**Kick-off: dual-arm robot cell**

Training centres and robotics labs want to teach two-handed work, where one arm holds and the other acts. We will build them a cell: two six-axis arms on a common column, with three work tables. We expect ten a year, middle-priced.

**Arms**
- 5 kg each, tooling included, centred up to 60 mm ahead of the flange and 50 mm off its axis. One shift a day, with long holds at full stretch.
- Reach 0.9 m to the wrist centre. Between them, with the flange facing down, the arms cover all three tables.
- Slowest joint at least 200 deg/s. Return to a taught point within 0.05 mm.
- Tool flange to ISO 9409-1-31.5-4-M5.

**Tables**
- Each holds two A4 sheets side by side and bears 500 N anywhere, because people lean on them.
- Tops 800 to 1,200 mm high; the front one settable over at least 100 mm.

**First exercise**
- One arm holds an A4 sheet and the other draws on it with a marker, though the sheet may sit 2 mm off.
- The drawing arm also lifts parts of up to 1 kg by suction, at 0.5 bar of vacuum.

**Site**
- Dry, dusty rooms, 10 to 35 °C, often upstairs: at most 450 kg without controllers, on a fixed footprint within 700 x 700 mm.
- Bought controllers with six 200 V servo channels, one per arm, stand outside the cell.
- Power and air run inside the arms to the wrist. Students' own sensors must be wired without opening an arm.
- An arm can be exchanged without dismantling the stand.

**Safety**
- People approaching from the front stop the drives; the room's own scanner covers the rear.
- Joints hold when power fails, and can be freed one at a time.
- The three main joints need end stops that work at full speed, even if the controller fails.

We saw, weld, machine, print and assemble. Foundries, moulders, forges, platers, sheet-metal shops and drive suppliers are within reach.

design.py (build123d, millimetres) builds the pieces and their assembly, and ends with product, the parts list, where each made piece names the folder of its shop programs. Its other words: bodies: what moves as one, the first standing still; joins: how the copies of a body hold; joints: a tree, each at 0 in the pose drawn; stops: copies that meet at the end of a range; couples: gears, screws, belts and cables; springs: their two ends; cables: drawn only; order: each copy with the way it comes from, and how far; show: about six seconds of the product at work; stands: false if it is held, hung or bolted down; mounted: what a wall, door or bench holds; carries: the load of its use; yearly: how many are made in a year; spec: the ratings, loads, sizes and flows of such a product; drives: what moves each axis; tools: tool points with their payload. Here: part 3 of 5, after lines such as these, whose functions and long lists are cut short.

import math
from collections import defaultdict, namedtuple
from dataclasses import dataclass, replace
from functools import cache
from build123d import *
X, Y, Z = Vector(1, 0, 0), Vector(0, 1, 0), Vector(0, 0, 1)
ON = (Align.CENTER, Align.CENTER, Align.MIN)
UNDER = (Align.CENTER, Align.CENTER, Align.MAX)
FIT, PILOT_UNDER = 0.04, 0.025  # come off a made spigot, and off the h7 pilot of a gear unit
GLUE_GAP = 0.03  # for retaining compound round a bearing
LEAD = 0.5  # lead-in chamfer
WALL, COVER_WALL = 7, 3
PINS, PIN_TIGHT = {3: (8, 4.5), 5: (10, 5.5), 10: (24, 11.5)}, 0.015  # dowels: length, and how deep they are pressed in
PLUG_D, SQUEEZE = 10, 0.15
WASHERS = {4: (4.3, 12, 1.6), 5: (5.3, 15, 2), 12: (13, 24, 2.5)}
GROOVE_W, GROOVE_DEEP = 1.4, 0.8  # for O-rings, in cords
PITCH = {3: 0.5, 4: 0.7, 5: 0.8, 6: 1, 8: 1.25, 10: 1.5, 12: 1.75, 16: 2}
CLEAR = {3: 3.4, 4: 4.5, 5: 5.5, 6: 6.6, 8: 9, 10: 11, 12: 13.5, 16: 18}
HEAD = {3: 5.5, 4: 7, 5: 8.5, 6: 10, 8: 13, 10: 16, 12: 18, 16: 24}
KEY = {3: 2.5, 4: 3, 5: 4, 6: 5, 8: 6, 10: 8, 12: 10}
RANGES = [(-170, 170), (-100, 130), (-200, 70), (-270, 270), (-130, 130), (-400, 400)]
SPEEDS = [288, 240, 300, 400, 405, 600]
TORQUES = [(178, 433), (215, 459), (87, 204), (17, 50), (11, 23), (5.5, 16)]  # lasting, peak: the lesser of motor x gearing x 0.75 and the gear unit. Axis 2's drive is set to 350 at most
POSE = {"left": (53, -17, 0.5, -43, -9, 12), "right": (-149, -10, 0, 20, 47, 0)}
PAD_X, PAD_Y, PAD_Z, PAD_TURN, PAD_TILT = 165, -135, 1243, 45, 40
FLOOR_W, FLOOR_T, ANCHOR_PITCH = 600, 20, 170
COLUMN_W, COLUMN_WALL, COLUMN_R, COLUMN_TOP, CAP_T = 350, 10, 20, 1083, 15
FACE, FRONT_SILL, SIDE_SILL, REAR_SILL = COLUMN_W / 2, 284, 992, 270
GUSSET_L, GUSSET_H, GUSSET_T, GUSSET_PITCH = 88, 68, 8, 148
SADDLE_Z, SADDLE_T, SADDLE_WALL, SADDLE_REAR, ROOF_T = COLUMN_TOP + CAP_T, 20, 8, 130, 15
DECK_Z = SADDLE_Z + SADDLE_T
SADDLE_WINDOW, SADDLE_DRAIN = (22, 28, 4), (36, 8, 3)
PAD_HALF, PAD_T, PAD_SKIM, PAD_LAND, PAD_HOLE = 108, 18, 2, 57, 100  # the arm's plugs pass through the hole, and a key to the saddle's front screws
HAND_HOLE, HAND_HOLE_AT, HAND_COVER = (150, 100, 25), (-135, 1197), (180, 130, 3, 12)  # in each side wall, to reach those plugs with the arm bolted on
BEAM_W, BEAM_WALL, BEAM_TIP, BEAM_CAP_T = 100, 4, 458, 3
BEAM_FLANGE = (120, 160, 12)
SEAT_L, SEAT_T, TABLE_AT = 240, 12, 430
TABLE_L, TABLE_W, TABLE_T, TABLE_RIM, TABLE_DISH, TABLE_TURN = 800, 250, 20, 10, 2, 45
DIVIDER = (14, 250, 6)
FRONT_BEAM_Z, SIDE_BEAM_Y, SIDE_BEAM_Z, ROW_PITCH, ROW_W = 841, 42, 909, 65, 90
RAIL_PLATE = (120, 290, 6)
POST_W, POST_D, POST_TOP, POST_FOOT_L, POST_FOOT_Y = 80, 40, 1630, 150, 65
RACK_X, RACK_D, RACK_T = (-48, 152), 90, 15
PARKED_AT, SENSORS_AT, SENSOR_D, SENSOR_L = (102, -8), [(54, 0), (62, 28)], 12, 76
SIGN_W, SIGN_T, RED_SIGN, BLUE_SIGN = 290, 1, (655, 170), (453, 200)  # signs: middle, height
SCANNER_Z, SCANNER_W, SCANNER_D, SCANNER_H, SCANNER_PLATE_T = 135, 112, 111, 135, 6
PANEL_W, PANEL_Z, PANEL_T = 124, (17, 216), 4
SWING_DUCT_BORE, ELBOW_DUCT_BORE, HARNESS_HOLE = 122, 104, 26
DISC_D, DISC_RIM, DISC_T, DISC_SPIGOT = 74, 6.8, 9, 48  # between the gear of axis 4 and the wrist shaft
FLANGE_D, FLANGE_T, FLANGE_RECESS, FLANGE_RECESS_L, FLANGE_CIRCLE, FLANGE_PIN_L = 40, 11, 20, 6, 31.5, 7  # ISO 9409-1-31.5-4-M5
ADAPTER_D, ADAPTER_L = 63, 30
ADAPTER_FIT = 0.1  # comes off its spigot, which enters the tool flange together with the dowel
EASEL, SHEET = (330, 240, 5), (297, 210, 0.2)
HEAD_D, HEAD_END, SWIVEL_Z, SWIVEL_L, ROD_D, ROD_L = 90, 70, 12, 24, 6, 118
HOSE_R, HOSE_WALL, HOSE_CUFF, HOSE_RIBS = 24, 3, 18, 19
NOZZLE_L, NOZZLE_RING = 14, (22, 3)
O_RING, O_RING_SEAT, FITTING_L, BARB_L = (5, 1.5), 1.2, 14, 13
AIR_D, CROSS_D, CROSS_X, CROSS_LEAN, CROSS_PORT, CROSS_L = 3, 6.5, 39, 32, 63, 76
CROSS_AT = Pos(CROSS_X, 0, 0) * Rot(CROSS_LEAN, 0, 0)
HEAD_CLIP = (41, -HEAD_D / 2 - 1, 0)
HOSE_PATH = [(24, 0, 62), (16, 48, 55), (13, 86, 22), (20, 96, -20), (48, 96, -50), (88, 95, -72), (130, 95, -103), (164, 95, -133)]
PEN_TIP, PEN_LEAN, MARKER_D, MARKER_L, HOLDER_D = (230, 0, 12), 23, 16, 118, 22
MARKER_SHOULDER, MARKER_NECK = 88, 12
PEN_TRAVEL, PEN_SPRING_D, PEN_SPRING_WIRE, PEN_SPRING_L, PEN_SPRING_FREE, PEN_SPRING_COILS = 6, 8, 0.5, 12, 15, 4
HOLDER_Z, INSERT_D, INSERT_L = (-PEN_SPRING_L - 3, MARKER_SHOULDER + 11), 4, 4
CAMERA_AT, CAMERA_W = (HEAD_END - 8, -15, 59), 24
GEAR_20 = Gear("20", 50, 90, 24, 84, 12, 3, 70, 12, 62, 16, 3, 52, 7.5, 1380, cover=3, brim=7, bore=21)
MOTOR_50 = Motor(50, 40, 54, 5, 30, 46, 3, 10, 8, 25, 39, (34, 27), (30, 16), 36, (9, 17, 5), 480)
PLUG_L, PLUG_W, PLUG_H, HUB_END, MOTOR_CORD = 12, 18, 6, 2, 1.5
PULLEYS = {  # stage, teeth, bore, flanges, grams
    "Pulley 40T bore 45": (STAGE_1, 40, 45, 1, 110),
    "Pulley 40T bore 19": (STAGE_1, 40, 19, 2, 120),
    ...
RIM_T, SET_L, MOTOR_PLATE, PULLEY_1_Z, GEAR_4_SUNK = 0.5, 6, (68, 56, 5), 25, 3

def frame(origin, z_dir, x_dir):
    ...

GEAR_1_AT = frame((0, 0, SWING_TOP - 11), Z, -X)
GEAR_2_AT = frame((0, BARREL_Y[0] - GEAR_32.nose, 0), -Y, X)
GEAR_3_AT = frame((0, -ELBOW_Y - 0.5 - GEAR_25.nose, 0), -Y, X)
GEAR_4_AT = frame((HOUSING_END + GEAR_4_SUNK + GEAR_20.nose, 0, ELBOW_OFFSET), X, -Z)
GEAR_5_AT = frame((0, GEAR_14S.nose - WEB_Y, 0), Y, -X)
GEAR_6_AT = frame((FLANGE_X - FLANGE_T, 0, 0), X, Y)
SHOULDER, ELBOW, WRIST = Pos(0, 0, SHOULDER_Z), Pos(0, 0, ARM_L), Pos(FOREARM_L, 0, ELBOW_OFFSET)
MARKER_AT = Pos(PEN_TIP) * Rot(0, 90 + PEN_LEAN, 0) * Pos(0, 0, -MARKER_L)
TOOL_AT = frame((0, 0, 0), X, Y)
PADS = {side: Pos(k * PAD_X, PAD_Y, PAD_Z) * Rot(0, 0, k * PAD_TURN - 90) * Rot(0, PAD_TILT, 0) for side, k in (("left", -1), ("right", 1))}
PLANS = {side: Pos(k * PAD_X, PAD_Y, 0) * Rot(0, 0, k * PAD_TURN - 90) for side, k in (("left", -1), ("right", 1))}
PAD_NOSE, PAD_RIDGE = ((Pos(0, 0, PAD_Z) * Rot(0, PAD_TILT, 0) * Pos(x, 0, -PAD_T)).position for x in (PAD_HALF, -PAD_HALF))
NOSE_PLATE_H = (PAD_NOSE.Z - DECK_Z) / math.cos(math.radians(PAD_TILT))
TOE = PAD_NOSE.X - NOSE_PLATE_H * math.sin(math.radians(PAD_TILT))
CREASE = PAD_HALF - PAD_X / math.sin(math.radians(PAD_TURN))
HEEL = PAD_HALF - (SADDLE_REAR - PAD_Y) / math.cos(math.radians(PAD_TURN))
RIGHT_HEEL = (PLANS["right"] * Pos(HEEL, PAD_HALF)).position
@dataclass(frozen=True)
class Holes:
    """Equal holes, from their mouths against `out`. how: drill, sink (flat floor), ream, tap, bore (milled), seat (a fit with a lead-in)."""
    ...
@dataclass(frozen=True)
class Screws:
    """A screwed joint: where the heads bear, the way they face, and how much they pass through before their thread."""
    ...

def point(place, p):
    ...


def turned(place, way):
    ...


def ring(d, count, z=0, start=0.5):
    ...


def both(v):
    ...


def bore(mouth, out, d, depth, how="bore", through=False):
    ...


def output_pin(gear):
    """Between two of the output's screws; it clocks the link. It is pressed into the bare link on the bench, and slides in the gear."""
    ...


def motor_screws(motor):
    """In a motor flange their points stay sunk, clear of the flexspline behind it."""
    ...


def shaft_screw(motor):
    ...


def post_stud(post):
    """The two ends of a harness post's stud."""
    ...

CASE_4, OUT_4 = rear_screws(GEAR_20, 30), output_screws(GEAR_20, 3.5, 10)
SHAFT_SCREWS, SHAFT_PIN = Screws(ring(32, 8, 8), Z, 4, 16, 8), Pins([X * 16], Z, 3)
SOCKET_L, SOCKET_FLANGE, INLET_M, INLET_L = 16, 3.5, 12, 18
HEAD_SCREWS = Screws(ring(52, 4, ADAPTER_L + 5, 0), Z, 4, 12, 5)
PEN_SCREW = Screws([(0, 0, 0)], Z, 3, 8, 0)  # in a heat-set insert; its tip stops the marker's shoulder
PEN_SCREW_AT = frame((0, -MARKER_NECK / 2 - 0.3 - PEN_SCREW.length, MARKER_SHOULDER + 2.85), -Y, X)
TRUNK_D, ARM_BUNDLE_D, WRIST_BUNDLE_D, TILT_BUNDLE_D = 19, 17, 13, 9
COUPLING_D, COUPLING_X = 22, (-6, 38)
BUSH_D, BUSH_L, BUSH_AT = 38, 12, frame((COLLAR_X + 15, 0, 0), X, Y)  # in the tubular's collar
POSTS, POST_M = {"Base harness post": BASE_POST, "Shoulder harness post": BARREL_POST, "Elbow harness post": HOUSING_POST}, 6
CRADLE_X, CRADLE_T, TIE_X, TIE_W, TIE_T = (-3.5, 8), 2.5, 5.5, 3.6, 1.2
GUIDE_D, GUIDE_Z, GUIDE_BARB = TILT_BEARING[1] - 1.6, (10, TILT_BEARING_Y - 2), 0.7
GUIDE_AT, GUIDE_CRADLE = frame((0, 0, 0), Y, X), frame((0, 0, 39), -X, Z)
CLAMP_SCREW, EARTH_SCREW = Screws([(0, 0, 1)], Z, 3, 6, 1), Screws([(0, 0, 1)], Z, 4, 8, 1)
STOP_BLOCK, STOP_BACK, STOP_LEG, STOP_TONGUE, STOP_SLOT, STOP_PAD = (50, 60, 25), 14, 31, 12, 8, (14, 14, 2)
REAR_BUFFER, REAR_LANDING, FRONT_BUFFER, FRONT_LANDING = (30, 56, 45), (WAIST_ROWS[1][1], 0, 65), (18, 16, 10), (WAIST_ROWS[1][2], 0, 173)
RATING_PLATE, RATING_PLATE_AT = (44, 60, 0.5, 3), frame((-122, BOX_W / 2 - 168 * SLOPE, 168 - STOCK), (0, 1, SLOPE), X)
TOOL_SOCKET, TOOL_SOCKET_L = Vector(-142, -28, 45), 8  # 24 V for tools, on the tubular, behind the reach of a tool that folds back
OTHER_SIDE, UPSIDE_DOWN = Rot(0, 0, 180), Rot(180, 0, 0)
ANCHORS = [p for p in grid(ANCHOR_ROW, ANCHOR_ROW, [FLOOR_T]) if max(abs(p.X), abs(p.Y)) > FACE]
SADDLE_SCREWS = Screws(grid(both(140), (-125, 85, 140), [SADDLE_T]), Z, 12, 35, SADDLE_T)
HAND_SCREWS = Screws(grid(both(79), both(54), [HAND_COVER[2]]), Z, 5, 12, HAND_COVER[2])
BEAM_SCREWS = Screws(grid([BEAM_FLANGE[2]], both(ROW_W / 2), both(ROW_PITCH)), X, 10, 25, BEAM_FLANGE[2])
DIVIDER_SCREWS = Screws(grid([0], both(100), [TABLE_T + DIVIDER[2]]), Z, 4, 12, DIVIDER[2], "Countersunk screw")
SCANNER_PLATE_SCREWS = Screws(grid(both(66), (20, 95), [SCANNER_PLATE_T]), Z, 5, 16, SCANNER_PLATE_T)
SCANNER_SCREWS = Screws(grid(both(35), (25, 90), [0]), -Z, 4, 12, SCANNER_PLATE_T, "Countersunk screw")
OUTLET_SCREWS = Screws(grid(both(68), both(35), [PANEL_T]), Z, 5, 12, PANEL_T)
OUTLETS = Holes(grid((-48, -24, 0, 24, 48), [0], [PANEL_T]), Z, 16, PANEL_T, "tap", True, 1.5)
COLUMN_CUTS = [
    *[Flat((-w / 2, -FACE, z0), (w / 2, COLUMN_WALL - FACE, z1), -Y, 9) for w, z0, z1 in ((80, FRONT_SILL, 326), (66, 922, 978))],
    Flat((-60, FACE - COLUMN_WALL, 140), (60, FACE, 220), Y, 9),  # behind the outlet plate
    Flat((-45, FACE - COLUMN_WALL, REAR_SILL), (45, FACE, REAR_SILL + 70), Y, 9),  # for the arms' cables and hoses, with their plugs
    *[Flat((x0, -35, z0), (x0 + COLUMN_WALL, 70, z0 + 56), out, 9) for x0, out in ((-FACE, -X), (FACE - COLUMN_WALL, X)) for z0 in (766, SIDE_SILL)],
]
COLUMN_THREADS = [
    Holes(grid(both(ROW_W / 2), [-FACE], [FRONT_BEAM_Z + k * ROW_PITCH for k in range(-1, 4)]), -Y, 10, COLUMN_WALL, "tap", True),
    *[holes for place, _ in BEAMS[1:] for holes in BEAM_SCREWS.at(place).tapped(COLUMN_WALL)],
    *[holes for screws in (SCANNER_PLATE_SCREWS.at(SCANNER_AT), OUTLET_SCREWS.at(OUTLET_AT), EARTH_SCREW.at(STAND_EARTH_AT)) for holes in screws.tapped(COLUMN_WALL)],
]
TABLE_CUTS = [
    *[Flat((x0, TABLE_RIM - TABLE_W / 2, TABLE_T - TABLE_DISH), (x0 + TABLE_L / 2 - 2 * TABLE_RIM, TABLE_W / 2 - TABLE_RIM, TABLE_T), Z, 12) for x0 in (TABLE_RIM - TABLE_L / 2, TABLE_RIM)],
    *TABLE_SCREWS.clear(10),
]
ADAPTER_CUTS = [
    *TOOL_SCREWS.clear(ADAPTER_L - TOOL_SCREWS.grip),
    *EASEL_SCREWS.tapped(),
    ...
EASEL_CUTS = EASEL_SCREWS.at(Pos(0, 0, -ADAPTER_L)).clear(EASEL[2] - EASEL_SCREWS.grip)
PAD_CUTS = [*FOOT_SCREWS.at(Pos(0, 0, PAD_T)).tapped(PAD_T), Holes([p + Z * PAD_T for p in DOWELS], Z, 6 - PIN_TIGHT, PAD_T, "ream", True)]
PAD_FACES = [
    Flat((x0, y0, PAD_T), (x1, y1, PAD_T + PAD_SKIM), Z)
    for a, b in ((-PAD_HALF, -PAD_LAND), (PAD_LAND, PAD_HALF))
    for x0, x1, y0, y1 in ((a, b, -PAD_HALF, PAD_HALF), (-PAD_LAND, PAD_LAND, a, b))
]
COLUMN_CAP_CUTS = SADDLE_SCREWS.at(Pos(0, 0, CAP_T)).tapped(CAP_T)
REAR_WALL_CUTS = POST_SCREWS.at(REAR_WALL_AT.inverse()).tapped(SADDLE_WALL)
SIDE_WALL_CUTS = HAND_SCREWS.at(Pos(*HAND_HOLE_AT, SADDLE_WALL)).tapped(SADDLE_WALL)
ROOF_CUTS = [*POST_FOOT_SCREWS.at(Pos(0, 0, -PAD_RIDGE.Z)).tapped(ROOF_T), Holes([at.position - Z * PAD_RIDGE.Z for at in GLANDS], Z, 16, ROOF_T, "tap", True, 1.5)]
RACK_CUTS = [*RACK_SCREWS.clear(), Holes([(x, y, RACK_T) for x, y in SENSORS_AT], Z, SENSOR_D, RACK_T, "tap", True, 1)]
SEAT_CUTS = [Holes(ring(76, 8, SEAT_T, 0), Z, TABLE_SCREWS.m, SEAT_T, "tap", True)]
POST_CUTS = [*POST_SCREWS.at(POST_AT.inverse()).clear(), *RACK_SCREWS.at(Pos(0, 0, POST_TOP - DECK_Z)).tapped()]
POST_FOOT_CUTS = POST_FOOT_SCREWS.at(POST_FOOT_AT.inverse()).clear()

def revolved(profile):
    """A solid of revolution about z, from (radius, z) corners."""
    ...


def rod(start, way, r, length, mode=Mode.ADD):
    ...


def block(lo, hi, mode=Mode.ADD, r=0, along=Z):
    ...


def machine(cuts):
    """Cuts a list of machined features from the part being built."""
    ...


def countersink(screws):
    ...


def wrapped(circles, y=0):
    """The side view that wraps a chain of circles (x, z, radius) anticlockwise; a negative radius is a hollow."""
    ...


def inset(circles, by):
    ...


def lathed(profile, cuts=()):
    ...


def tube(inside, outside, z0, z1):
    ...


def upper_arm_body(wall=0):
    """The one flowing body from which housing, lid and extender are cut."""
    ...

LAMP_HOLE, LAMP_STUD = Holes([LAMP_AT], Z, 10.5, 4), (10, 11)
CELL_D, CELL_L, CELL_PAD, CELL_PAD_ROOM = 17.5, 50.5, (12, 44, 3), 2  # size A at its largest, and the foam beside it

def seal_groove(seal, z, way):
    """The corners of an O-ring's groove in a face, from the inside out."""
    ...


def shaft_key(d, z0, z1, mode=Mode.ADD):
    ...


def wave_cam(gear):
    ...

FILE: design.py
def pulley_width(stage):
    return stage.width + 0.5 + 2 * RIM_T


def pulley_length(stage):
    return pulley_width(stage) + stage.hub


def make_input_shaft(gear, stage):
    """A wave generator with its own keyed shaft for a pulley; hollow where the harness passes."""
    end = -gear.length - stage.gap - (pulley_width(stage) if stage.flipped else pulley_length(stage))
    with BuildPart() as cam:
        wave_cam(gear)
        rod((0, 0, end), Z, stage.shaft / 2, -end - gear.cover - 0.1)
        rod((0, 0, gear.brim - gear.length - 0.5), Z, stage.shaft / 2 + 3, 2)
        shaft_key(stage.shaft, end + 1, end + pulley_length(stage) - 0.5)
        if gear.bore:
            rod((0, 0, end), Z, gear.bore / 2, -end, Mode.SUBTRACT)
    return cam.part


def motor_length(motor):
    return motor.stator + motor.brake[1] + motor.encoder[1]

def motor_sockets(motor):
    """The top of the block with the two keyed, screw-locked sockets: windings and brake, and encoder."""
    d, _ = motor.brake if motor.plug > motor.encoder[1] else motor.encoder
    return Vector(d / 2 + PLUG_H, 0, motor.plug - motor_length(motor))


def socket_block(motor):
    top = motor_sockets(motor)
    block(top - (PLUG_H + 3, PLUG_W / 2, PLUG_L / 2), top + (0, PLUG_W / 2, PLUG_L / 2), r=2, along=X)


def bearing_levels(motor):
    return -1 - motor.bearing[2], 1 - motor.stator


def make_stator(motor):
    (inner, outer, width), (front, rear) = motor.bearing, bearing_levels(motor)
    across = motor.circle - HEAD[motor.m] - 1
    with BuildPart() as stator:
        with BuildSketch():
            Rectangle(motor.side, motor.side)
            Circle(motor.corner / 2, mode=Mode.INTERSECT)
        extrude(amount=-motor.flange)
        with BuildSketch():
            Rectangle(motor.side, motor.side)
            Rectangle(across, across, 45, mode=Mode.INTERSECT)
        extrude(amount=-motor.stator)
        Cylinder((motor.pilot - FIT) / 2, 3, align=ON)
        rod((0, 0, 3), -Z, inner / 2 + 1, motor.stator + 3, Mode.SUBTRACT)
        rod((0, 0, rear), Z, outer / 2, motor.stator - 2, Mode.SUBTRACT)
        rod((0, 0, rear + width), Z, 0.28 * motor.side + 0.5, front - rear - width, Mode.SUBTRACT)
        machine(motor_screws(motor).clear())
    return stator.part


def make_rotor(motor):
    """Shaft with its key, magnet stack, brake disc and code disc."""
    (inner, _, width), (front, rear) = motor.bearing, bearing_levels(motor)
    tail = motor.encoder[1] / 2 - motor_length(motor)
    with BuildPart() as rotor:
        Cylinder(motor.shaft / 2, motor.shaft_l, align=ON)
        chamfer(rotor.edges().group_by(Axis.Z)[-1], 0.3)
        shaft_key(motor.shaft, 9, motor.shaft_l - 1)
        Cylinder(inner / 2 - 0.02, -tail, align=UNDER)
        rod((0, 0, rear + width + 0.1), Z, 0.28 * motor.side, front - rear - width - 0.2)
        rod((0, 0, -motor.stator - 4), -Z, motor.brake[0] / 2 - 5, 3)
        rod((0, 0, tail), Z, motor.encoder[0] / 2 - 5, 1)
        machine(shaft_screw(motor).tapped())
    return rotor.part


def make_motor_bearing(motor):
    inner, outer, width = motor.bearing
    return lathed(tube(inner, outer, 0, width))


def make_brake(motor):
    """Coil, springs and plates round the rotor's disc."""
    d, length = motor.brake
    with BuildPart() as brake:
        add(revolved(tube(motor.bearing[0] + 2, d, -motor.stator - length, -motor.stator)))
        if motor.plug > motor.encoder[1]:
            socket_block(motor)
        rod((0, 0, -motor.stator - 3.8), -Z, d / 2 - 4, 3.4, Mode.SUBTRACT)
    return brake.part


def make_encoder(motor):
    (d, length), top = motor.encoder, -motor.stator - motor.brake[1]
    with BuildPart() as encoder:
        rod((0, 0, top), -Z, d / 2, length)
        fillet(encoder.edges().group_by(Axis.Z)[0], 2)
        if motor.plug < length:
            socket_block(motor)
        rod((0, 0, top), -Z, d / 2 - 3, length - 4, Mode.SUBTRACT)
    return encoder.part


def pulley_radius(stage, teeth):
    return stage.pitch * (teeth / math.tau - 0.12)


def set_screw_hole(stage, shaft):
    return Holes([(0, shaft / 2 + SET_L, stage.hub / 2 - pulley_length(stage))], Y, stage.m, SET_L + 0.5, "tap", True)


def make_pulley(name):  # a motor's guides the belt between two flanges; a gear's has one, toward the gear, so that the belt slides on
    stage, teeth, shaft, flanges, _ = PULLEYS[name]
    r, width = pulley_radius(stage, teeth), pulley_width(stage)
    rims = (RIM_T - width, 0) if stage.flipped else (0, RIM_T - width)
    with BuildPart() as pulley:
        with BuildSketch():
            Circle(r)
            with PolarLocations(r, teeth):
                Rectangle(0.76 * stage.pitch, 0.5 * stage.pitch, mode=Mode.SUBTRACT)
        extrude(amount=-width)
        for z in rims[:flanges]:
            rod((0, 0, z), -Z, r + 2, RIM_T)
        Cylinder(shaft / 2 + SET_L, pulley_length(stage), align=UNDER)
        Cylinder(shaft / 2, pulley_length(stage), align=UNDER, mode=Mode.SUBTRACT)
        shaft_key(shaft, -pulley_length(stage), 0, Mode.SUBTRACT)
        machine([set_screw_hole(stage, shaft)])
    return pulley.part


def make_belt(stage):
    wheels = [(0, 0, pulley_radius(stage, stage.large) + 0.02), (stage.centres, 0, pulley_radius(stage, stage.small) + 0.02)]
    level = Pos(0, 0, -RIM_T - 0.25) * Rot(-90, 0, 0)
    with BuildPart() as belt:
        extrude(level * wrapped(inset(wheels, -0.4 * stage.pitch)), stage.width, -Z)
        extrude(level * wrapped(wheels), stage.width, -Z, mode=Mode.SUBTRACT)
    return belt.part


def make_seal(mouth, outside, gap):
    """Its collar sits in the link's mouth, and its lip presses on the next link; both are drawn free."""
    collar, lip = mouth / 2 + 3 * SQUEEZE, gap * (1 + SQUEEZE)
    return lathed([(mouth / 2 - 3, -4), (collar, -4), (collar, 0), (outside / 2, 0), (outside / 2, lip), (outside / 2 - 2, lip), (mouth / 2 - 3, gap / 2)])


def make_bearing_ring(sizes, outer):
    inner_d, outer_d, width = sizes
    r0, r1 = ((inner_d + 0.32 * (outer_d - inner_d)) / 2 + 0.03, outer_d / 2) if outer else (inner_d / 2, (inner_d + 0.32 * (outer_d - inner_d)) / 2)
    with BuildPart() as race:
        add(revolved(tube(2 * r0, 2 * r1, 0, width)))
        chamfer(race.edges().filter_by(GeomType.CIRCLE).group_by(SortBy.RADIUS)[-1 if outer else 0], 0.3)
    return race.part


def make_socket(d):
    """A round, keyed panel socket that screws into its plate."""
    with BuildPart() as socket:
        Cylinder(d / 2, 8, align=UNDER)
        with BuildSketch():
            RegularPolygon(d / 2 + 2, 6, major_radius=False)
        extrude(amount=4)
        Cylinder(d / 2 + 0.5, 20, align=ON)
        rod((0, 0, 8), Z, d / 2 - 2, 12, Mode.SUBTRACT)
        block((-1, d / 2 - 3.5, 8), (1, d / 2 - 1, 20))
    return socket.part


def make_sunk_socket(d):
    """A keyed socket for a push-pull plug. Its crimped contacts are clipped in from behind, once it is screwed into its plate."""
    with BuildPart() as socket:
        Cylinder(d / 2, SOCKET_L, align=UNDER)
        with BuildSketch():
            RegularPolygon(d / 2 + 2, 6, major_radius=False)
        extrude(amount=SOCKET_FLANGE)
        rod(Z * SOCKET_FLANGE, -Z, d / 2 - 3, 14, Mode.SUBTRACT)
        block((-1, d / 2 - 4.5, -12), (1, d / 2 - 2, SOCKET_FLANGE))
    return socket.part


def make_air_inlet():
    r = INLET_M / 2
    return lathed([(1.1, -INLET_L), (1.6, -INLET_L), (1.6, -12), (r, -12), (r, 0), (r + 2, 0), (r + 2, SOCKET_FLANGE), (3, SOCKET_FLANGE), (3, -10), (1.1, -10)])


def make_brake_button():
    """The plunger lies 5 below the rim of its guard."""
    return lathed([(0, -10), (6, -10), (6, 0), (11, 0), (11, 9), (9, 9), (9, 2), (4.5, 2), (4.5, 4), (0, 4)])


def make_brake_selector():
    """A key switch: off, and one place for each axis. The key comes out only at off."""
    with BuildPart() as selector:
        add(revolved([(0, -24), (7, -24), (7, -10), (8, -10), (8, 0), (11, 0), (11, 3), (6, 3), (6, 5), (0, 5)]))
        block((-0.75, -4, 1), (0.75, 4, 5), Mode.SUBTRACT)
        with Locations((0, 0, 3)), PolarLocations(9, 7, 90):
            Box(3, 0.8, 1, mode=Mode.SUBTRACT)
    return selector.part


def make_lamp():
    with BuildPart() as lamp:
        Cone(12.5, 11, 19, align=ON)
        fillet(lamp.edges().group_by(Axis.Z)[-1], 5)
        Cylinder(LAMP_STUD[0] / 2, LAMP_STUD[1], align=UNDER)
    return lamp.part


def make_battery():
    return lathed(tube(0, CELL_D, -CELL_L / 2, CELL_L / 2))


def make_plug():
    r = PLUG_D / 2
    return lathed([(0, -5), (r - LEAD, -5), (r + 0.6, -4), (r + 0.6, 0), (r + 2, 0), (r + 2, 0.8), (0, 0.8)])


def make_harness_clamp(d):
    with BuildPart() as clamp:
        block((-4.5, -5, 0), (d / 2 + 6, 5, 1))
        rod((d / 2 + 6, -5, d / 2 + 1.2), Y, d / 2 + 1, 10)
        rod((d / 2 + 6, -5, d / 2 + 1.2), Y, d / 2, 10, Mode.SUBTRACT)
        machine(CLAMP_SCREW.clear())
    return clamp.part


def cradle(d):
    x0, x1 = CRADLE_X
    with BuildPart() as trough:
        rod((x0, 0, -CRADLE_T / 2), X, (d + CRADLE_T) / 2, x1 - x0)
        rod((x0, 0, 0), X, d / 2, x1 - x0, Mode.SUBTRACT)
        block((x0, -d, -1), (x1, d, d), Mode.SUBTRACT)
    return trough.part


def make_harness_post(post):
    root, tip = post_stud(post)
    with BuildPart() as holder:
        add(cradle(post.d))
        rod(root, tip - root, POST_M / 2, (tip - root).length)
    return holder.part


def make_cable_tie(d, spread=0):
    """Round one bundle, or round two that lie `spread` apart."""
    with BuildPart() as tie:
        with BuildSketch(Plane.YZ):
            if spread:
                SlotCenterToCenter(spread, d + 2 * TIE_T)
                SlotCenterToCenter(spread, d, mode=Mode.SUBTRACT)
            else:
                Circle(d / 2 + TIE_T)
                Circle(d / 2, mode=Mode.SUBTRACT)
        extrude(amount=TIE_W / 2, both=True)
        block((-2.4, -2.5, d / 2 + 0.2), (2.4, 2.5, d / 2 + 4), r=0.8)
    return tie.part


def make_tilt_cable_guide():
    """The tilt's bore centres it, and two legs clip over the motor's flats; a firm pull takes it off again."""
    (z0, z1), r = GUIDE_Z, GUIDE_D / 2
    flat, edge = MOTOR_50.side / 2, -MOTOR_50.side / 5
    with BuildPart() as guide:
        add(revolved([(0, z0), (r - LEAD, z0), (r, z0 + LEAD), (r, z1), (0, z1)]))
        with BuildSketch(Plane.YZ):
            RegularPolygon(MOTOR_50.side / 2, 8, major_radius=False, rotation=22.5)
        extrude(amount=GUIDE_D, both=True, mode=Mode.SUBTRACT)
        with BuildSketch(Plane.YZ.offset(5)):
            leg = [(0, z0), (0, edge), (-GUIDE_BARB, edge - GUIDE_BARB), (1, edge - 4), (2, edge - 4), (2, z0)]
            Polygon(*[(flat + y, z) for y, z in leg], align=None)
            mirror(about=Plane.YZ)
        extrude(amount=5)
        block((-17, -PLUG_W / 2 - 4, z0), (4.5, PLUG_W / 2 + 4, z1), Mode.SUBTRACT, 3)
        block((TILT_BUNDLE_D / 2 + 0.3, -5, z1), (12, 5, GUIDE_CRADLE.position.Z + 3), r=1)
        add(GUIDE_CRADLE * cradle(TILT_BUNDLE_D))
    return guide.part


def make_harness_coupling():  # socket and plug as one
    r, (z0, z1) = COUPLING_D / 2, COUPLING_X
    return lathed([(0, z0), (r - 2, z0), (r - 1, z0 + 6), (r, z0 + 6), (r, z0 + 20), (r - 1, z0 + 20), (r - 1, z0 + 22), (r, z0 + 22), (r, z1 - 1), (r - 1, z1), (0, z1)])


def make_harness_bush():
    r, bore_r = BUSH_D / 2, WRIST_BUNDLE_D / 2
    return lathed([(bore_r + 3, 2), (bore_r, -1), (bore_r, 3 - BUSH_L), (bore_r + 3, -BUSH_L), (r - 1, -BUSH_L), (r + 0.4, 2 - BUSH_L), (r + 0.4, 0), (r + 1.5, 0), (r + 1.5, 2)])


def edge_guard(d):
    """Lines the bore that the harness rolls through."""
    r, width = d / 2 - GLUE_GAP, WALL + 1
    return lathed([(r, 0), (r, width), (r - 0.5, width), (r - 1.2, width - 2), (r - 1.2, 2), (r - 0.5, 0)])


def make_shoulder_edge_guard():
    return edge_guard(SWING_DUCT_BORE)


def make_elbow_edge_guard():
    return edge_guard(ELBOW_DUCT_BORE)


def make_stop_pad():
    return plate(*STOP_PAD, 1)


def make_rear_buffer():
    return plate(*REAR_BUFFER, 2)


def make_front_buffer():
    return plate(*FRONT_BUFFER, 2)


def make_rating_plate():
    return plate(*RATING_PLATE)


def make_battery_pad():
    return plate(*CELL_PAD)


LUG_MOUTH = Vector(0, 6, 12)


def make_earth_lug():
    with BuildPart() as lug:
        add(revolved(tube(4.3, 9, 0, 1)))
        block((-1.4, 3.8, 0), (1.4, 4.6, 6))
        rod(LUG_MOUTH, -Z, 2, 8)
    return lug.part


def push_in(stud, hose=6):
    return lathed([*stud, (5, 0), (5, FITTING_L - 2), (4, FITTING_L - 2), (4, FITTING_L), (hose / 2, FITTING_L), (hose / 2, 3), (1.1, 3)])


def make_air_fitting(hose):
    return push_in([(1.1, -5), (2.5, -5), (2.5, 0)], hose)


def make_bulkhead_fitting():
    return push_in([(1.1, -BARB_L), (1.6, -BARB_L), (1.6, -7), (3, -7), (3, 0)])


def make_tool_socket():
    return lathed([(0, -TOOL_SOCKET_L), (3, -TOOL_SOCKET_L), (3, -7), (4, -7), (4, 0), (5.5, 0), (5.5, 2), (4, 2), (4, 8), (3, 8), (3, 1), (0, 1)])


def make_o_ring(d, cord):
    with BuildPart() as seal:
        Torus((d + cord) / 2, cord / 2)
    return seal.part


def make_gland():
    with BuildPart() as gland:
        add(revolved([(0, -8), (8, -8), (8, 0), (7.6, 0), (7.6, 5.5), (10.6, 5.5), (10.6, 19), (7.6, 25), (0, 25)]))
        with BuildSketch():
            RegularPolygon(9.5, 6, major_radius=False)
        extrude(amount=3.5)
        Hole(4)
    return gland.part


# ---------------------------------------------------------------- standard parts
def key_socket(top, across, depth):
    add(Solid.extrude(Face(Wire.make_polygon(ring(across / math.cos(math.pi / 6), 6, top))), -Z * depth), mode=Mode.SUBTRACT)


def shank(m, length):
    tip = min(0.12 * m, 0.6)
    return [(0, -length), (m / 2 - tip, -length), (m / 2, tip - length)]


def make_screw(m, length):
    r = HEAD[m] / 2
    with BuildPart() as screw:
        add(revolved([*shank(m, length), (m / 2, 0), (r, 0), (r, 0.9 * m), (r - 0.09 * m, m), (0, m)]))
        key_socket(m, KEY[m], 0.55 * m)
    return screw.part


def make_countersunk_screw(m, length):
    with BuildPart() as screw:
        add(revolved([*shank(m, length), (m / 2, -0.62 * m), (1.12 * m, 0), (0, 0)]))
        key_socket(0, 2.5, 0.44 * m)
    return screw.part


def make_button_screw(m, length):
    with BuildPart() as screw:
        add(revolved([*shank(m, length), (m / 2, 0), (0.95 * m, 0), (0.95 * m, 0.1 * m), (0.7 * m, 0.38 * m), (0.4 * m, 0.55 * m), (0, 0.55 * m)]))
        key_socket(0.55 * m, 2.5, 0.33 * m)
    return screw.part


def make_set_screw(m, length):
    with BuildPart() as screw:
        add(revolved([*shank(m, length), (m / 2, 0), (0, 0)]))
        key_socket(0, m / 2, 0.52 * m)
    return screw.part


def make_bolt(m, length):
    with BuildPart() as bolt:
        with BuildSketch():
            RegularPolygon(HEAD[m] / 2, 6, major_radius=False)
        extrude(amount=0.625 * m)
        add(revolved([*shank(m, length), (m / 2, 0), (0, 0)]))
    return bolt.part


def make_tapping_screw(d, length):
    with BuildPart() as screw:
        add(revolved([(0, -length), (d / 2, 2 - length), (d / 2, 0), (2.8, 0), (2.8, 1.4), (1.8, 2.2), (0, 2.2)]))
        key_socket(2.2, 2, 1.4)
    return screw.part


def make_lamp_nut():
    with BuildPart() as nut:
        with BuildSketch():
            RegularPolygon(HEAD[10] / 2, 6, major_radius=False)
            Circle(5, mode=Mode.SUBTRACT)
        extrude(amount=5)
    return nut.part


def make_washer(m):
    inside, outside, t = WASHERS[m]
    return lathed(tube(inside, outside, 0, t))


def make_dowel(d, length):
    with BuildPart() as dowel:
        Cylinder(d / 2, length, align=ON)
        chamfer(dowel.edges().filter_by(GeomType.CIRCLE), d / 10)
    return dowel.part


def make_anchor():  # stud, washer and nut as one, without the length in the floor
    with BuildPart() as anchor:
        add(revolved([(0, -FLOOR_T), (8, -FLOOR_T), (8, 0), (15, 0), (15, 3), (8, 3), (8, 18), (7, 19), (0, 19)]))
        with BuildSketch(Plane.XY.offset(3)):
            RegularPolygon(HEAD[16] / 2, 6, major_radius=False)
        extrude(amount=13)
    return anchor.part


# ---------------------------------------------------------------- stand
def plate(width, height, thickness, r=0, hole=0, cuts=()):
    with BuildPart() as piece:
        with BuildSketch():
            if r:
                RectangleRounded(width, height, r)
            else:
                Rectangle(width, height)
            if hole:
                Circle(hole / 2, mode=Mode.SUBTRACT)
        extrude(amount=thickness)
        machine(cuts)
    return piece.part


def make_floor_plate():
    return plate(FLOOR_W, FLOOR_W, FLOOR_T, 35, 120, [Holes(ANCHORS, Z, CLEAR[16], FLOOR_T)])


def make_column():
    with BuildPart() as column:
        with BuildSketch(Plane.XY.offset(FLOOR_T)):
            RectangleRounded(COLUMN_W, COLUMN_W, COLUMN_R)
            offset(amount=-COLUMN_WALL, mode=Mode.SUBTRACT)
        extrude(amount=COLUMN_TOP - FLOOR_T)
        machine(COLUMN_CUTS + COLUMN_THREADS)
    return column.part


def make_gusset():
    with BuildPart() as gusset:
        with BuildSketch():
            Polygon((12, 0), (GUSSET_L, 0), (GUSSET_L, 12), (12, GUSSET_H), (0, GUSSET_H), (0, 12), align=None)
        extrude(amount=GUSSET_T)
    return gusset.part


def make_column_cap():
    return plate(COLUMN_W, COLUMN_W, CAP_T, COLUMN_R, 180, COLUMN_CAP_CUTS)


def make_edge_trim():
    with BuildPart() as trim:
        block((-30, -1.5, -8), (30, COLUMN_WALL + 1.5, 2))
        block((-30, 0, -8), (30, COLUMN_WALL, 0), Mode.SUBTRACT)
        block((-30, -1.5, -8), (30, 0, -2.5), Mode.SUBTRACT)
    return trim.part


def make_outlet_plate():
    return plate(154, 100, PANEL_T, 6, cuts=[*OUTLET_SCREWS.clear(), OUTLETS])


def make_rail_plate():
    """Five rows of holes set the front table's height."""
    with BuildPart() as rail:
        with BuildSketch():
            RectangleRounded(*RAIL_PLATE[:2], 3)
            with GridLocations(ROW_W, ROW_PITCH, 2, 5):
                Circle(CLEAR[10] / 2, mode=Mode.SUBTRACT)
            with Locations((0, 44)):
                RectangleRounded(66, 56, 9, mode=Mode.SUBTRACT)
        extrude(amount=RAIL_PLATE[2])
    return rail.part


def saddle_plan(reach, rear):
    """Both wings out to `reach` along their pads, closed by the right half's rear corners."""
    right = [tuple(point(PLANS["right"], (reach, t, 0)))[:2] for t in both(PAD_HALF)] + rear
    return [(0, point(PLANS["right"], (CREASE, -PAD_HALF, 0)).Y), *right, *[(-x, y) for x, y in right[::-1]]]


def make_saddle_floor():
    with BuildPart() as floor:
        with BuildSketch() as plan:
            Polygon(*saddle_plan(TOE, [(FACE, RIGHT_HEEL.X + RIGHT_HEEL.Y - FACE), (FACE, FACE)]), align=None)
            fillet(plan.vertices().group_by(Axis.Y)[-1], COLUMN_R)
            Circle(90, mode=Mode.SUBTRACT)
        extrude(amount=SADDLE_T)
        machine(SADDLE_SCREWS.clear())
    return floor.part


def saddle_wall(end, openings=(), cuts=()):
    """Openings: their middle, and their width, height and corner radius."""
    with BuildPart() as wall:
        with BuildSketch():
            Polygon((end, DECK_Z), (TOE, DECK_Z), (PAD_NOSE.X, PAD_NOSE.Z), (PAD_RIDGE.X, PAD_RIDGE.Z), (end, PAD_RIDGE.Z), align=None)
            for middle, sizes in openings:
                with Locations(middle):
                    RectangleRounded(*sizes, mode=Mode.SUBTRACT)
        extrude(amount=SADDLE_WALL)
        machine(cuts)
    return wall.part


def make_front_wall():
    return saddle_wall(CREASE)


def make_window_wall():
    return saddle_wall(CREASE, [((CREASE + 22, PAD_RIDGE.Z - 22), SADDLE_WINDOW), ((CREASE + 40, DECK_Z), SADDLE_DRAIN)])


def make_side_wall():
    return saddle_wall(HEEL, [(HAND_HOLE_AT, HAND_HOLE)], SIDE_WALL_CUTS)


def make_hand_hole_cover():
    return plate(*HAND_COVER, cuts=HAND_SCREWS.clear())


def make_rear_wall():
    with BuildPart() as wall:
        half = RIGHT_HEEL.X - SADDLE_WALL * math.sin(math.radians(PAD_TURN))
        block((-half, DECK_Z, 0), (half, PAD_RIDGE.Z, SADDLE_WALL))
        machine(REAR_WALL_CUTS)
    return wall.part


def make_nose_plate():
    return plate(2 * (PAD_HALF - SADDLE_WALL), NOSE_PLATE_H, SADDLE_WALL)


def make_pad():
    return plate(2 * PAD_HALF, 2 * PAD_HALF, PAD_T + PAD_SKIM, 2, PAD_HOLE, PAD_FACES + PAD_CUTS)


def make_roof():
    with BuildPart() as roof:
        with BuildSketch():
            Polygon(*saddle_plan(PAD_RIDGE.X, [(RIGHT_HEEL.X, RIGHT_HEEL.Y)]), align=None)
        extrude(amount=ROOF_T)
        machine(ROOF_CUTS)
    return roof.part


MITRE = Plane((BEAM_TIP - BEAM_W / 2, 0, 0), Y, X - Z)


def make_beam():
    with BuildPart() as beam:
        with BuildSketch(Plane.YZ.offset(BEAM_FLANGE[2])):
            RectangleRounded(BEAM_W, BEAM_W, 2 * BEAM_WALL)
            offset(amount=-BEAM_WALL, mode=Mode.SUBTRACT)
        extrude(amount=BEAM_TIP)
        split(bisect_by=MITRE, keep=Keep.BOTTOM)
    return beam.part


def make_beam_flange():
    return plate(*BEAM_FLANGE, 8, 40, BEAM_SCREWS.at(TOOL_AT.inverse()).clear())


def make_beam_cap():
    return plate(BEAM_W - 2, 138, BEAM_CAP_T, 7)


def make_table_seat():
    return plate(SEAT_L, BEAM_W + 10, SEAT_T, 8, cuts=SEAT_CUTS)


def make_table():
    return plate(TABLE_L, TABLE_W, TABLE_T, 6, cuts=TABLE_CUTS + DIVIDER_SCREWS.tapped())


def make_divider():
    with BuildPart() as bar:
        add(plate(*DIVIDER, 2))
        countersink(DIVIDER_SCREWS.at(Pos(0, 0, -TABLE_T)))
    return bar.part


def post_outline():
    """A 40 x 80 profile with six 8 mm T-slots."""
    slot = [(-4, 0), (-4, 4), (-10, 4), (-10, 6), (-4, 12), (4, 12), (10, 6), (10, 4), (4, 4), (4, 0)]
    corners = []
    for turn, (along, across, slots) in enumerate([(POST_W, POST_D, both(POST_W / 4)), (POST_D, POST_W, [0])] * 2):
        side = [(-along / 2, 0)] + [(at + u, v) for at in slots for u, v in slot]
        corners += [Vector(u, v - across / 2).rotate(Axis.Z, 90 * turn) for u, v in side]
    return [(round(p.X, 1), round(p.Y, 1)) for p in corners]


def slotted_profile(length, cuts):
    with BuildPart() as bar:
        with BuildSketch():
            Polygon(*post_outline(), align=None)
        extrude(amount=length)
        machine(cuts)
    return bar.part


def make_post():
    return slotted_profile(POST_TOP - DECK_Z, POST_CUTS)


def make_roof_rail():
    return slotted_profile(POST_FOOT_L, POST_FOOT_CUTS)


def make_tool_rack():
    with BuildPart() as rack:
        with BuildSketch():
            with Locations((sum(RACK_X) / 2, 0)):
                RectangleRounded(RACK_X[1] - RACK_X[0], RACK_D, 10)
            with Locations(PARKED_AT):
                Circle(24.3, mode=Mode.SUBTRACT)
        extrude(amount=RACK_T)
        machine(RACK_CUTS)
    return rack.part


PARKED_L, PARKED_HEAD, CUP_STEM = 92, 10, (6, 8)
PARKED_SCREWS = HEAD_SCREWS.at(Pos(0, 0, PARKED_HEAD + ADAPTER_L) * UPSIDE_DOWN)


def make_suction_tool():
    """Parked. Its head has the tool adapter's four screws, and a port inside the adapter's O-ring."""
    r = ADAPTER_D / 2
    body = [(0, -PARKED_L), (7, -PARKED_L), (12, -60), (22, -56), (24, -30), (24, 0), (r, 0), (r, PARKED_HEAD - 1), (r - 1, PARKED_HEAD), (0, PARKED_HEAD)]
    air = [bore(Z * PARKED_HEAD, Z, AIR_D + 1, PARKED_HEAD + PARKED_L), bore(-Z * PARKED_L, -Z, CUP_STEM[0] + 0.2, CUP_STEM[1] + 0.5)]
    with BuildPart() as tool:
        add(lathed(body, air + PARKED_SCREWS.clear(PARKED_HEAD - PARKED_SCREWS.grip)))
        with PolarLocations(r - 1.5, len(PARKED_SCREWS.spots)):
            Box(16, 24, PARKED_L, align=UNDER, mode=Mode.SUBTRACT)  # flats let the screws by
    return tool.part


def make_suction_cup():
    d, length = CUP_STEM
    return lathed([(AIR_D / 2, length), (d / 2, length), (d / 2, 0), (6, 0), (6, -10), (11, -13), (8, -17), (16, -26), (14, -26), (AIR_D / 2, -19)])


def make_rack_sensor():
    """Looks sideways at the parked tool's head."""
    with BuildPart() as sensor:
        with BuildSketch():
            RegularPolygon(12, 6)
        extrude(amount=PARKED_HEAD)
        add(revolved([(0, 0), (SENSOR_D / 2, 0), (SENSOR_D / 2, -RACK_T), (5, -RACK_T), (5, 8 - SENSOR_L), (3, -SENSOR_L), (0, -SENSOR_L)]))
    return sensor.part


def make_red_sign():
    return plate(SIGN_W, RED_SIGN[1], SIGN_T, 2)


def make_blue_sign():
    return plate(SIGN_W, BLUE_SIGN[1], SIGN_T, 2)


def make_scanner_plate():
    with BuildPart() as back:
        with Locations((0, 57.5)):
            add(plate(150, 115, SCANNER_PLATE_T, 6))
        machine(SCANNER_PLATE_SCREWS.clear())
        countersink(SCANNER_SCREWS)
    return back.part


SCANNER_AXIS = frame((0, 0, SCANNER_PLATE_T + SCANNER_D - SCANNER_W / 2), Y, X)


def make_scanner():
    r = SCANNER_W / 2 - 1.5
    with BuildPart() as scanner:
        with Locations(SCANNER_AXIS):
            add(revolved([(0, 0), (r - 10, 0), (r - 2, 45), (r - 8, 50), (r, 92), (r, SCANNER_H - 18), (0, SCANNER_H - 18)]))
        block((-SCANNER_W / 2, 5, SCANNER_PLATE_T), (SCANNER_W / 2, SCANNER_H - 20, 45), r=6, along=Y)
        machine(SCANNER_SCREWS.tapped())
    return scanner.part


def make_scanner_hood():
    r = SCANNER_W / 2 - 4
    with BuildPart() as hood:
        with Locations(SCANNER_AXIS):
            add(revolved([(0, SCANNER_H - 18), (r, SCANNER_H - 18), (r - 3, SCANNER_H - 4), (r - 10, SCANNER_H), (0, SCANNER_H)]))
    return hood.part


def make_scanner_display():
    with BuildPart() as display:
        with Locations(SCANNER_AXIS * Pos(0, 7 - SCANNER_W / 2, SCANNER_H - 11)):
            Box(28, 8, 12)
        add(make_scanner_hood(), mode=Mode.SUBTRACT)
    return display.part


def make_computer():
    with BuildPart() as case:
        add(plate(115, 115, 38, 10))
        for x in (-35, -15, 22):
            block((x - 7, -58, 12), (x + 7, -50, 19), Mode.SUBTRACT)
    return case.part


def make_marker():
    return lathed([(0, 0), (MARKER_D / 2, 0), (MARKER_D / 2, MARKER_SHOULDER), (MARKER_NECK / 2, MARKER_SHOULDER + 2), (MARKER_NECK / 2, 104), (2, MARKER_L), (0, MARKER_L)])


# ---------------------------------------------------------------- tools
SPIGOT_R = (FLANGE_RECESS - ADAPTER_FIT) / 2
ADAPTER_PROFILE = [(0, -4), (SPIGOT_R - LEAD, -4), (SPIGOT_R, LEAD - 4), (SPIGOT_R, 0), (22, 0), (ADAPTER_D / 2, 10), (ADAPTER_D / 2, ADAPTER_L - LEAD), (ADAPTER_D / 2 - LEAD, ADAPTER_L), (0, ADAPTER_L)]
SWIVEL_PROFILE = [(ROD_D / 2 + 0.05, -20), (7.5, -20), (8, -19.5), (8, 0), (24, 0), (24, SWIVEL_L - 8), (16, SWIVEL_L), (ROD_D / 2 + 0.05, SWIVEL_L)]
SWIVEL_CUTS = [Holes([(0, HEAD_SCREWS.spots[1].Y - SWIVEL_Z, 0)], -Z, 4.5, SWIVEL_L, through=True)]  # for the key of the screw behind it


def make_tool_adapter():
    return lathed(ADAPTER_PROFILE, ADAPTER_CUTS)


def make_drawing_board():
    return plate(*EASEL, 4, AIR_D + 1, EASEL_CUTS)  # vacuum in its middle holds the sheet flat


def make_paper():
    return plate(*SHEET)


def make_binder_clip():
    jaw, wire = EASEL[2] + SHEET[2], 1.2
    with BuildPart() as clip:
        block((-13, -26, -0.6), (13, 0.6, jaw + 0.6))
        block((-14, -27, 0), (14, 0, jaw), Mode.SUBTRACT)
        with BuildSketch(Plane.XY.offset(jaw + 0.6), Plane.XY.offset(-0.6 - wire)):  # the handles' wire is square
            with Locations((0, -6)):
                SlotOverall(38, 13, rotation=90)
                SlotOverall(38 - 2 * wire, 13 - 2 * wire, rotation=90, mode=Mode.SUBTRACT)
        extrude(amount=wire)
    return clip.part


CROSS_BORE = bore(point(CROSS_AT, Z * CROSS_L), turned(CROSS_AT, Z), CROSS_D, CROSS_L + 3, "drill")
CROSS_MOUTH = replace(CROSS_BORE, d=PLUG_D, depth=6)


def make_tool_head():  # its small fittings are one body
    with BuildPart() as head:
        rod((ADAPTER_L, 0, 0), X, HEAD_D / 2, HEAD_END - ADAPTER_L)
        fillet(head.edges().group_by(Axis.X)[-1], 6)
        rod(HOSE_PATH[0], -Y, HOSE_R + 3, 30)
        block((ADAPTER_L + 2, -28, 30), (CAMERA_AT[0], -2, 74), r=3, along=Y)
        block(Vector(HEAD_CLIP) - (11, 0, 11), Vector(HEAD_CLIP) + (11, 6, 11), r=3, along=Y)
        rod(CROSS_AT.position, CROSS_BORE.out, PLUG_D / 2 + 3, CROSS_L)
        rod(HOSE_PATH[0], Y, HOSE_R + 5, HEAD_D / 2, Mode.SUBTRACT)
        rod(HOSE_PATH[0], -Y, HOSE_R + 0.1, HOSE_CUFF, Mode.SUBTRACT)
        rod((HEAD_END, 0, SWIVEL_Z), -X, 8.25, 21, Mode.SUBTRACT)
        rod(CROSS_AT.position, -X, (AIR_D + 1) / 2, CROSS_X - ADAPTER_L, Mode.SUBTRACT)
        rod(point(CROSS_AT, Z * CROSS_PORT), Y, (AIR_D + 1) / 2, HOSE_CUFF, Mode.SUBTRACT)
        machine([CROSS_BORE, CROSS_MOUTH] + HEAD_SCREWS.at(TOOL_AT).clear(HEAD_END - ADAPTER_L))
    return head.part


def make_swivel():
    return lathed(SWIVEL_PROFILE, SWIVEL_CUTS)

def make_pen_rod():
    return lathed(tube(0, ROD_D, 0, ROD_L))


def make_pen_holder():
    """A cup with a seat for the spring, whose floor ends the marker's travel."""
    (z0, z1), r, seat_r, rim = HOLDER_Z, MARKER_D / 2 + 0.3, PEN_SPRING_D / 2 + 0.5, HOLDER_D / 2
    side = MARKER_AT * PEN_SCREW_AT
    with BuildPart() as holder:
        with Locations(MARKER_AT):
            add(revolved([(0, z0), (rim - 1, z0), (rim, z0 + 1), (rim, z1 - 2), (rim - 1, z1), (0, z1)]))
        rod((HEAD_END + ROD_L - 8, 0, SWIVEL_Z - 6), Z, 7, 24)
        rod(side.position, Y, INSERT_D / 2 + 2.5, PEN_SCREW.length)
        rod((HEAD_END, 0, SWIVEL_Z), X, ROD_D / 2 + 0.05, ROD_L, Mode.SUBTRACT)
        with Locations(MARKER_AT):
            seat = [(0, z0), (2, z0), (2, -PEN_SPRING_L), (seat_r, -PEN_SPRING_L), (seat_r, -PEN_TRAVEL)]
            add(revolved([*seat, (r, -PEN_TRAVEL), (r, z1 - LEAD), (r + LEAD, z1), (0, z1)]), mode=Mode.SUBTRACT)
        rod(side.position, Y, INSERT_D / 2, PEN_SCREW.length, Mode.SUBTRACT)
    return holder.part


def make_pen_spring():
    return lathed(tube(PEN_SPRING_D - 2 * PEN_SPRING_WIRE, PEN_SPRING_D, 0, PEN_SPRING_L))


def make_insert():
    return lathed(tube(PEN_SCREW.m, INSERT_D, -INSERT_L, 0))


def make_camera():
    with BuildPart() as camera:
        add(plate(CAMERA_W, CAMERA_W, CAMERA_W, 3))
        rod(Z * CAMERA_W, Z, 7, 4)
    return camera.part


def hose_line():
    return Edge.make_spline([Vector(p) for p in HOSE_PATH], [Y, (Vector(HOSE_PATH[-1]) - Vector(HOSE_PATH[-2])).normalized()])


def make_hose():
    """A stay-put hose: it keeps the bend that it is given by hand."""
    with BuildPart() as hose:
        with BuildSketch(Plane(HOSE_PATH[0], z_dir=Y)) as wall:
            Circle(HOSE_R)
            Circle(HOSE_R - HOSE_WALL, mode=Mode.SUBTRACT)
        sweep(path=hose_line())
        extrude(wall.sketch, HOSE_CUFF, -Y)
    return hose.part


def make_hose_nozzle():
    """Shuts the hose's end. A soft ring in its face seals on the work: 0.5 bar inside it lifts 25 N."""
    r = HOSE_R - HOSE_WALL - 0.3
    face = [(AIR_D / 2 + 0.5, NOZZLE_L), *seal_groove(NOZZLE_RING, NOZZLE_L, -1), (HOSE_R + 2, NOZZLE_L)]
    with BuildPart() as nozzle:
        add(revolved([*face, (HOSE_R + 2, 0), (r, 0), (r, -9), (r - 1, -10), (AIR_D / 2 + 0.5, -10)]))
        fillet(nozzle.edges().group_by(Axis.Z)[-1].sort_by(SortBy.LENGTH)[-1], 9.5)
    return nozzle.part


def make_hose_rib():
    return lathed([(HOSE_R, 0), (HOSE_R + 1, -4), (HOSE_R + 4, -2), (HOSE_R + 4, 2), (HOSE_R + 1, 4)])


AMPLIFIER_AT = Pos(186, 0, 106) * Rot(0, 2.6, 0)


def make_amplifier():
    with BuildPart() as case:
        with Locations(AMPLIFIER_AT):
            add(plate(96, 56, 40, 5))
        add(upper_arm_body(), mode=Mode.SUBTRACT)
    return case.part


def make_strain_gauge():
    with BuildPart() as gauge:
        add(plate(30, 28, 1, 2))
        block((-6, -3, 1), (12, 3, 3), r=1)
    return gauge.part


def make_lead_holder():
    with BuildPart() as holder:
        add(plate(24, 22, 1, 2))
        block((-8, -3, 1), (8, 3, 4), r=1)
        rod((-8, 0, 2.1), X, 1.05, 16, Mode.SUBTRACT)
    return holder.part


def make_vibration_sensor():
    return plate(26, 34, 8, 2)


def make_cable_clip():
    with BuildPart() as clip:
        add(plate(20, 22, 15, 3))
        rod((-11, 0, 8), X, 4.5, 22, Mode.SUBTRACT)
    return clip.part


def make_ejector():
    with BuildPart() as ejector:
        add(plate(46, 20, 16, 3))
        rod((-32, 0, 8), X, 5, 64)
        rod((8, -20, 8), Y, 5, 40)
    return ejector.part


# ---------------------------------------------------------------- putting it together
PLACES, BODIES = defaultdict(list), defaultdict(list, frame=[])
JOINS, JOINTS, STOPS, SPRINGS, COUPLES, DRIVES, TOOLS, CABLES, FASTENERS = [], [], [], [], [], [], [], [], {}
# Every screw of the arms that goes into metal is set with medium thread locker, which also seals the threads that reach a gear's grease.
# Those of the gear units are class 12.9.
NORMS = {"Screw": "ISO4762", "Bolt": "ISO4017", "Countersunk screw": "ISO10642", "Button screw": "ISO7380", "Set screw": "ISO4026", "Tapping screw": "TAPPING"}


def last(piece, back=0):
    return f"{piece}-{len(PLACES[piece]) - back}"


def join(first, second, how):
    JOINS.append([last(first), last(second), how])


@dataclass(frozen=True)
class Link:
    """A body and a frame on it. Its methods place copies and give the steps of assembly that bring them."""

    body: str
    at: Location

    def __mul__(self, place):
        return Link(self.body, self.at * place)

    def spot(self, *p):
        return self.body, point(self.at, p)

    def place(self, piece):
        PLACES[piece].append(self.at)
        BODIES[self.body].append(last(piece))
        return last(piece)

    def step(self, copies, way, travel=150):
        return [{"put": copies, "from": turned(self.at, way), "travel": travel}]

    def fit(self, piece, way=Z, travel=150, **joined):
        steps = self.step([self.place(piece)], way, travel)
        for how, others in joined.items():
            for other in others.split(", "):
                join(piece, other, how)
        return steps

    def screw(self, screws):
        size = f"{'M' * (screws.m in PITCH)}{screws.m}x{screws.length}"
        name = f"{screws.kind} {size}"
        FASTENERS[name] = {"bought": f"{NORMS[screws.kind]} {size}", "finish": "zinc steel"}
        return self.step([(self * Plane(p, z_dir=screws.out).location).place(name) for p in screws.spots], screws.out, screws.length + 100)

    def along(self, steps, *moves):
        return [{"put": step["put"], "path": [turned(self.at, move) for move in moves]} for step in steps]

    def washers(self, screws):
        seats = screws.level(-WASHERS[screws.m][2])
        return self.step([(self * Plane(p, z_dir=screws.out).location).place(f"Washer M{screws.m}") for p in seats], screws.out)

    def stop_up(self, port, piece):
        return [step for p in port.spots for step in (self * Plane(p, z_dir=port.out).location).fit("Plug", press=piece)]

    def hold(self, piece, screw):
        return self.fit(piece) + self.screw(screw)

    def clamp(self, d, at):
        return (self * at).hold(f"Harness clamp {d}", CLAMP_SCREW)

    def pin(self, pins, piece):
        length, sunk = PINS[pins.d]
        seats = [self * Plane(p - pins.out * sunk, z_dir=pins.out).location for p in pins.spots]
        return [step for seat in seats for step in seat.fit(f"Dowel {pins.d}x{length}", Z, 30, press=piece)]

    def dowelled(self, piece, *dowels):
        """A bare piece takes its dowels on the press, so that no bearing bears the force."""
        return self.fit(piece) + [step for pins in dowels for step in self.pin(pins, piece)]

    def o_ring(self, size, face, into, way):
        """A ring in its groove, which is cut up (1) or down (-1) from the face at that height."""
        return (self * Pos(0, 0, face + into * GROOVE_DEEP * size[1] / 2)).fit("O ring {}x{}".format(*size), way, 40)

    def post(self, name, *moves):
        seat = self * POSTS[name].at
        return seat.along(seat.fit(name), *moves)

    def tie(self, d, holder):
        """A cable tie round the harness and the cradle at this place."""
        copy = (self * Pos(TIE_X, 0, -CRADLE_T / 2)).place(f"Cable tie {d}")
        join(f"Cable tie {d}", holder, "tie")
        return [{"put": [copy], "in_place": "tied"}]

    def group(self, name, steps, way=Z, travel=200):
        return [{"group": name, "steps": steps}, *self.step(["@" + name], way, travel)]


def spinning(name, carrier):
    """A rotor or an input shaft: a body of its own, that turns about the carrier's z."""
    JOINTS.append({"name": name, "type": "hinge", "on": carrier.body, "moves": name, "at": carrier.at.position, "axis": turned(carrier.at, Z)})
    return Link(name, carrier.at)


def fit_motor(axis, motor, carrier, turn=0):
    """The servo motor, screwed to what carries it."""
    rotor, w, k = spinning(f"{axis} rotor", carrier * Rot(0, 0, turn)), motor.watts, int(axis[-1]) - 1
    copies = [carrier.place(f"Stator {w}W"), rotor.place(f"Rotor {w}W"), carrier.place(f"Brake {w}W"), carrier.place(f"Encoder {w}W")]
    copies += [(carrier * Pos(0, 0, z)).place(f"Rotor bearing {w}W") for z in bearing_levels(motor)]
    DRIVES.append({"joint": axis, "by": copies[:2], "rated": TORQUES[k][0], "peak": TORQUES[k][1], "speed": SPEEDS[k], "brake": True})
    return rotor, carrier.step(copies, -Z, 60) + carrier.screw(motor_screws(motor))


def fit_gear(axis, gear, carrier, driven, cam, cam_piece, way):
    copies = [cam.place(cam_piece), driven.place(f"Circular spline {gear.size}"), carrier.place(f"Flexspline {gear.size}"), carrier.place(f"Output bearing {gear.size}")]
    joint = next(joint for joint in JOINTS if joint["name"] == axis)
    sense = round(turned(carrier.at, Z).dot(joint["axis"])) * (1 if driven.body == joint["moves"] else -1)
    COUPLES.append({"follows": cam.body, "drive": axis, "ratio": (gear.ratio + 1) * sense, "between": copies[:2], "unit": True})
    return carrier.step(copies, way)


def inline_drive(axis, gear, motor, carrier, driven):
    """Motor, motor flange and gear unit on one axis, built on the bench and pushed into the link."""
    seat = carrier * Pos(0, 0, -gear.length - gear.floor)
    steps = seat.fit(f"Motor flange {gear.size}") + seat.o_ring((motor.pilot, MOTOR_CORD), 0, 1, -Z)
    rotor, fitted = fit_motor(axis, motor, seat)
    steps += fitted + carrier.o_ring(gear.seals[1], -gear.length, 1, Z)
    steps += fit_gear(axis, gear, carrier, driven, Link(rotor.body, carrier.at), f"Wave generator {gear.size}", Z)
    return carrier.group(f"{axis} drive", steps + rotor.screw(shaft_screw(motor)) + driven.o_ring(gear.seals[0], 0, -1, Z))


def pulley_name(teeth, shaft, flanges):
    return next(name for name, (_, *size, _) in PULLEYS.items() if size == [teeth, shaft, flanges])


def fit_pulley(stage, teeth, shaft, flanges, wheel, way):
    hole = set_screw_hole(stage, shaft)
    return wheel.fit(pulley_name(teeth, shaft, flanges), way, 40) + wheel.screw(Screws(hole.spots, hole.out, stage.m, SET_L, 0, "Set screw"))


def pulley_seat(stage, z):
    """The place of a pulley whose teeth run down from z."""
    return Pos(0, 0, z - pulley_width(stage)) * Rot(0, 180, 0) if stage.flipped else Pos(0, 0, z)


def belted_gear(axis, gear, stage, carrier, driven, way):
    shaft = spinning(f"{axis} input", carrier)
    steps = fit_gear(axis, gear, carrier, driven, shaft, f"Input shaft {gear.size}", way)
    steps += fit_pulley(stage, stage.large, stage.shaft, 1, shaft * pulley_seat(stage, -gear.length - stage.gap), Z if stage.flipped else -Z)
    if gear is GEAR_20:
        disc = driven.dowelled("Output disc", output_pin(gear), SHAFT_PIN.at(Pos(0, 0, DISC_T)))
        steps += driven.group(f"{axis} disc", disc) + driven.screw(OUT_4)
    return carrier.group(f"{axis} gear", steps, way)


def belted_motor(axis, motor, stage, seat, bracket, pulley_at, way, turn=0):
    steps = seat.fit(bracket)
    rotor, fitted = fit_motor(axis, motor, seat, turn)
    steps += fitted + fit_pulley(stage, stage.small, motor.shaft, 2, rotor * pulley_at, turned(pulley_at.inverse(), Z))
    return seat.group(f"{axis} motor", steps, way)


def fit_belt(axis, gear, stage, carrier):  # the belt is slipped on while its motor is still loose, which is then drawn away and tightened
    steps = [{"put": [(carrier * Pos(0, 0, -gear.length - stage.gap)).place(f"Belt {axis[-1]}")], "in_place": "wound"}]
    wheels = [next(c for c in BODIES[f"{axis} {part}"] if c.startswith("Pulley")) for part in ("rotor", "input")]
    COUPLES.append({"follows": f"{axis} rotor", "drive": f"{axis} input", "between": wheels, "belt": steps[0]["put"][0]})
    return steps


def fit_bearing(number, outer, inner):
    return outer.step([outer.place(f"Bearing {number} outer"), inner.place(f"Bearing {number} inner")], Z, 60)


def arm_links(side):
    links = [Link("frame", PADS[side])]
    chain = [("swing", Pos(), Z), ("lower arm", SHOULDER, Y), ("upper arm", ELBOW, Y), ("tubular", WRIST, X), ("tilt", Pos(), Y), ("flange", Pos(), X)]
    gears = (GEAR_1_AT, GEAR_2_AT, GEAR_3_AT, WRIST.inverse() * GEAR_4_AT, GEAR_5_AT, GEAR_6_AT)
    for k, ((name, shift, way), gear, angle, (lo, hi)) in enumerate(zip(chain, gears, POSE[side], RANGES), 1):
        link = Link(f"{side} {name}", links[-1].at * shift * Rot(*(way * angle)))
        JOINTS.append({"name": f"{side} {k}", "type": "hinge", "on": links[-1].body, "moves": link.body, "at": (link.at * gear).position, "axis": turned(link.at, way), "range": [lo - angle, hi - angle]})
        links.append(link)
    return links
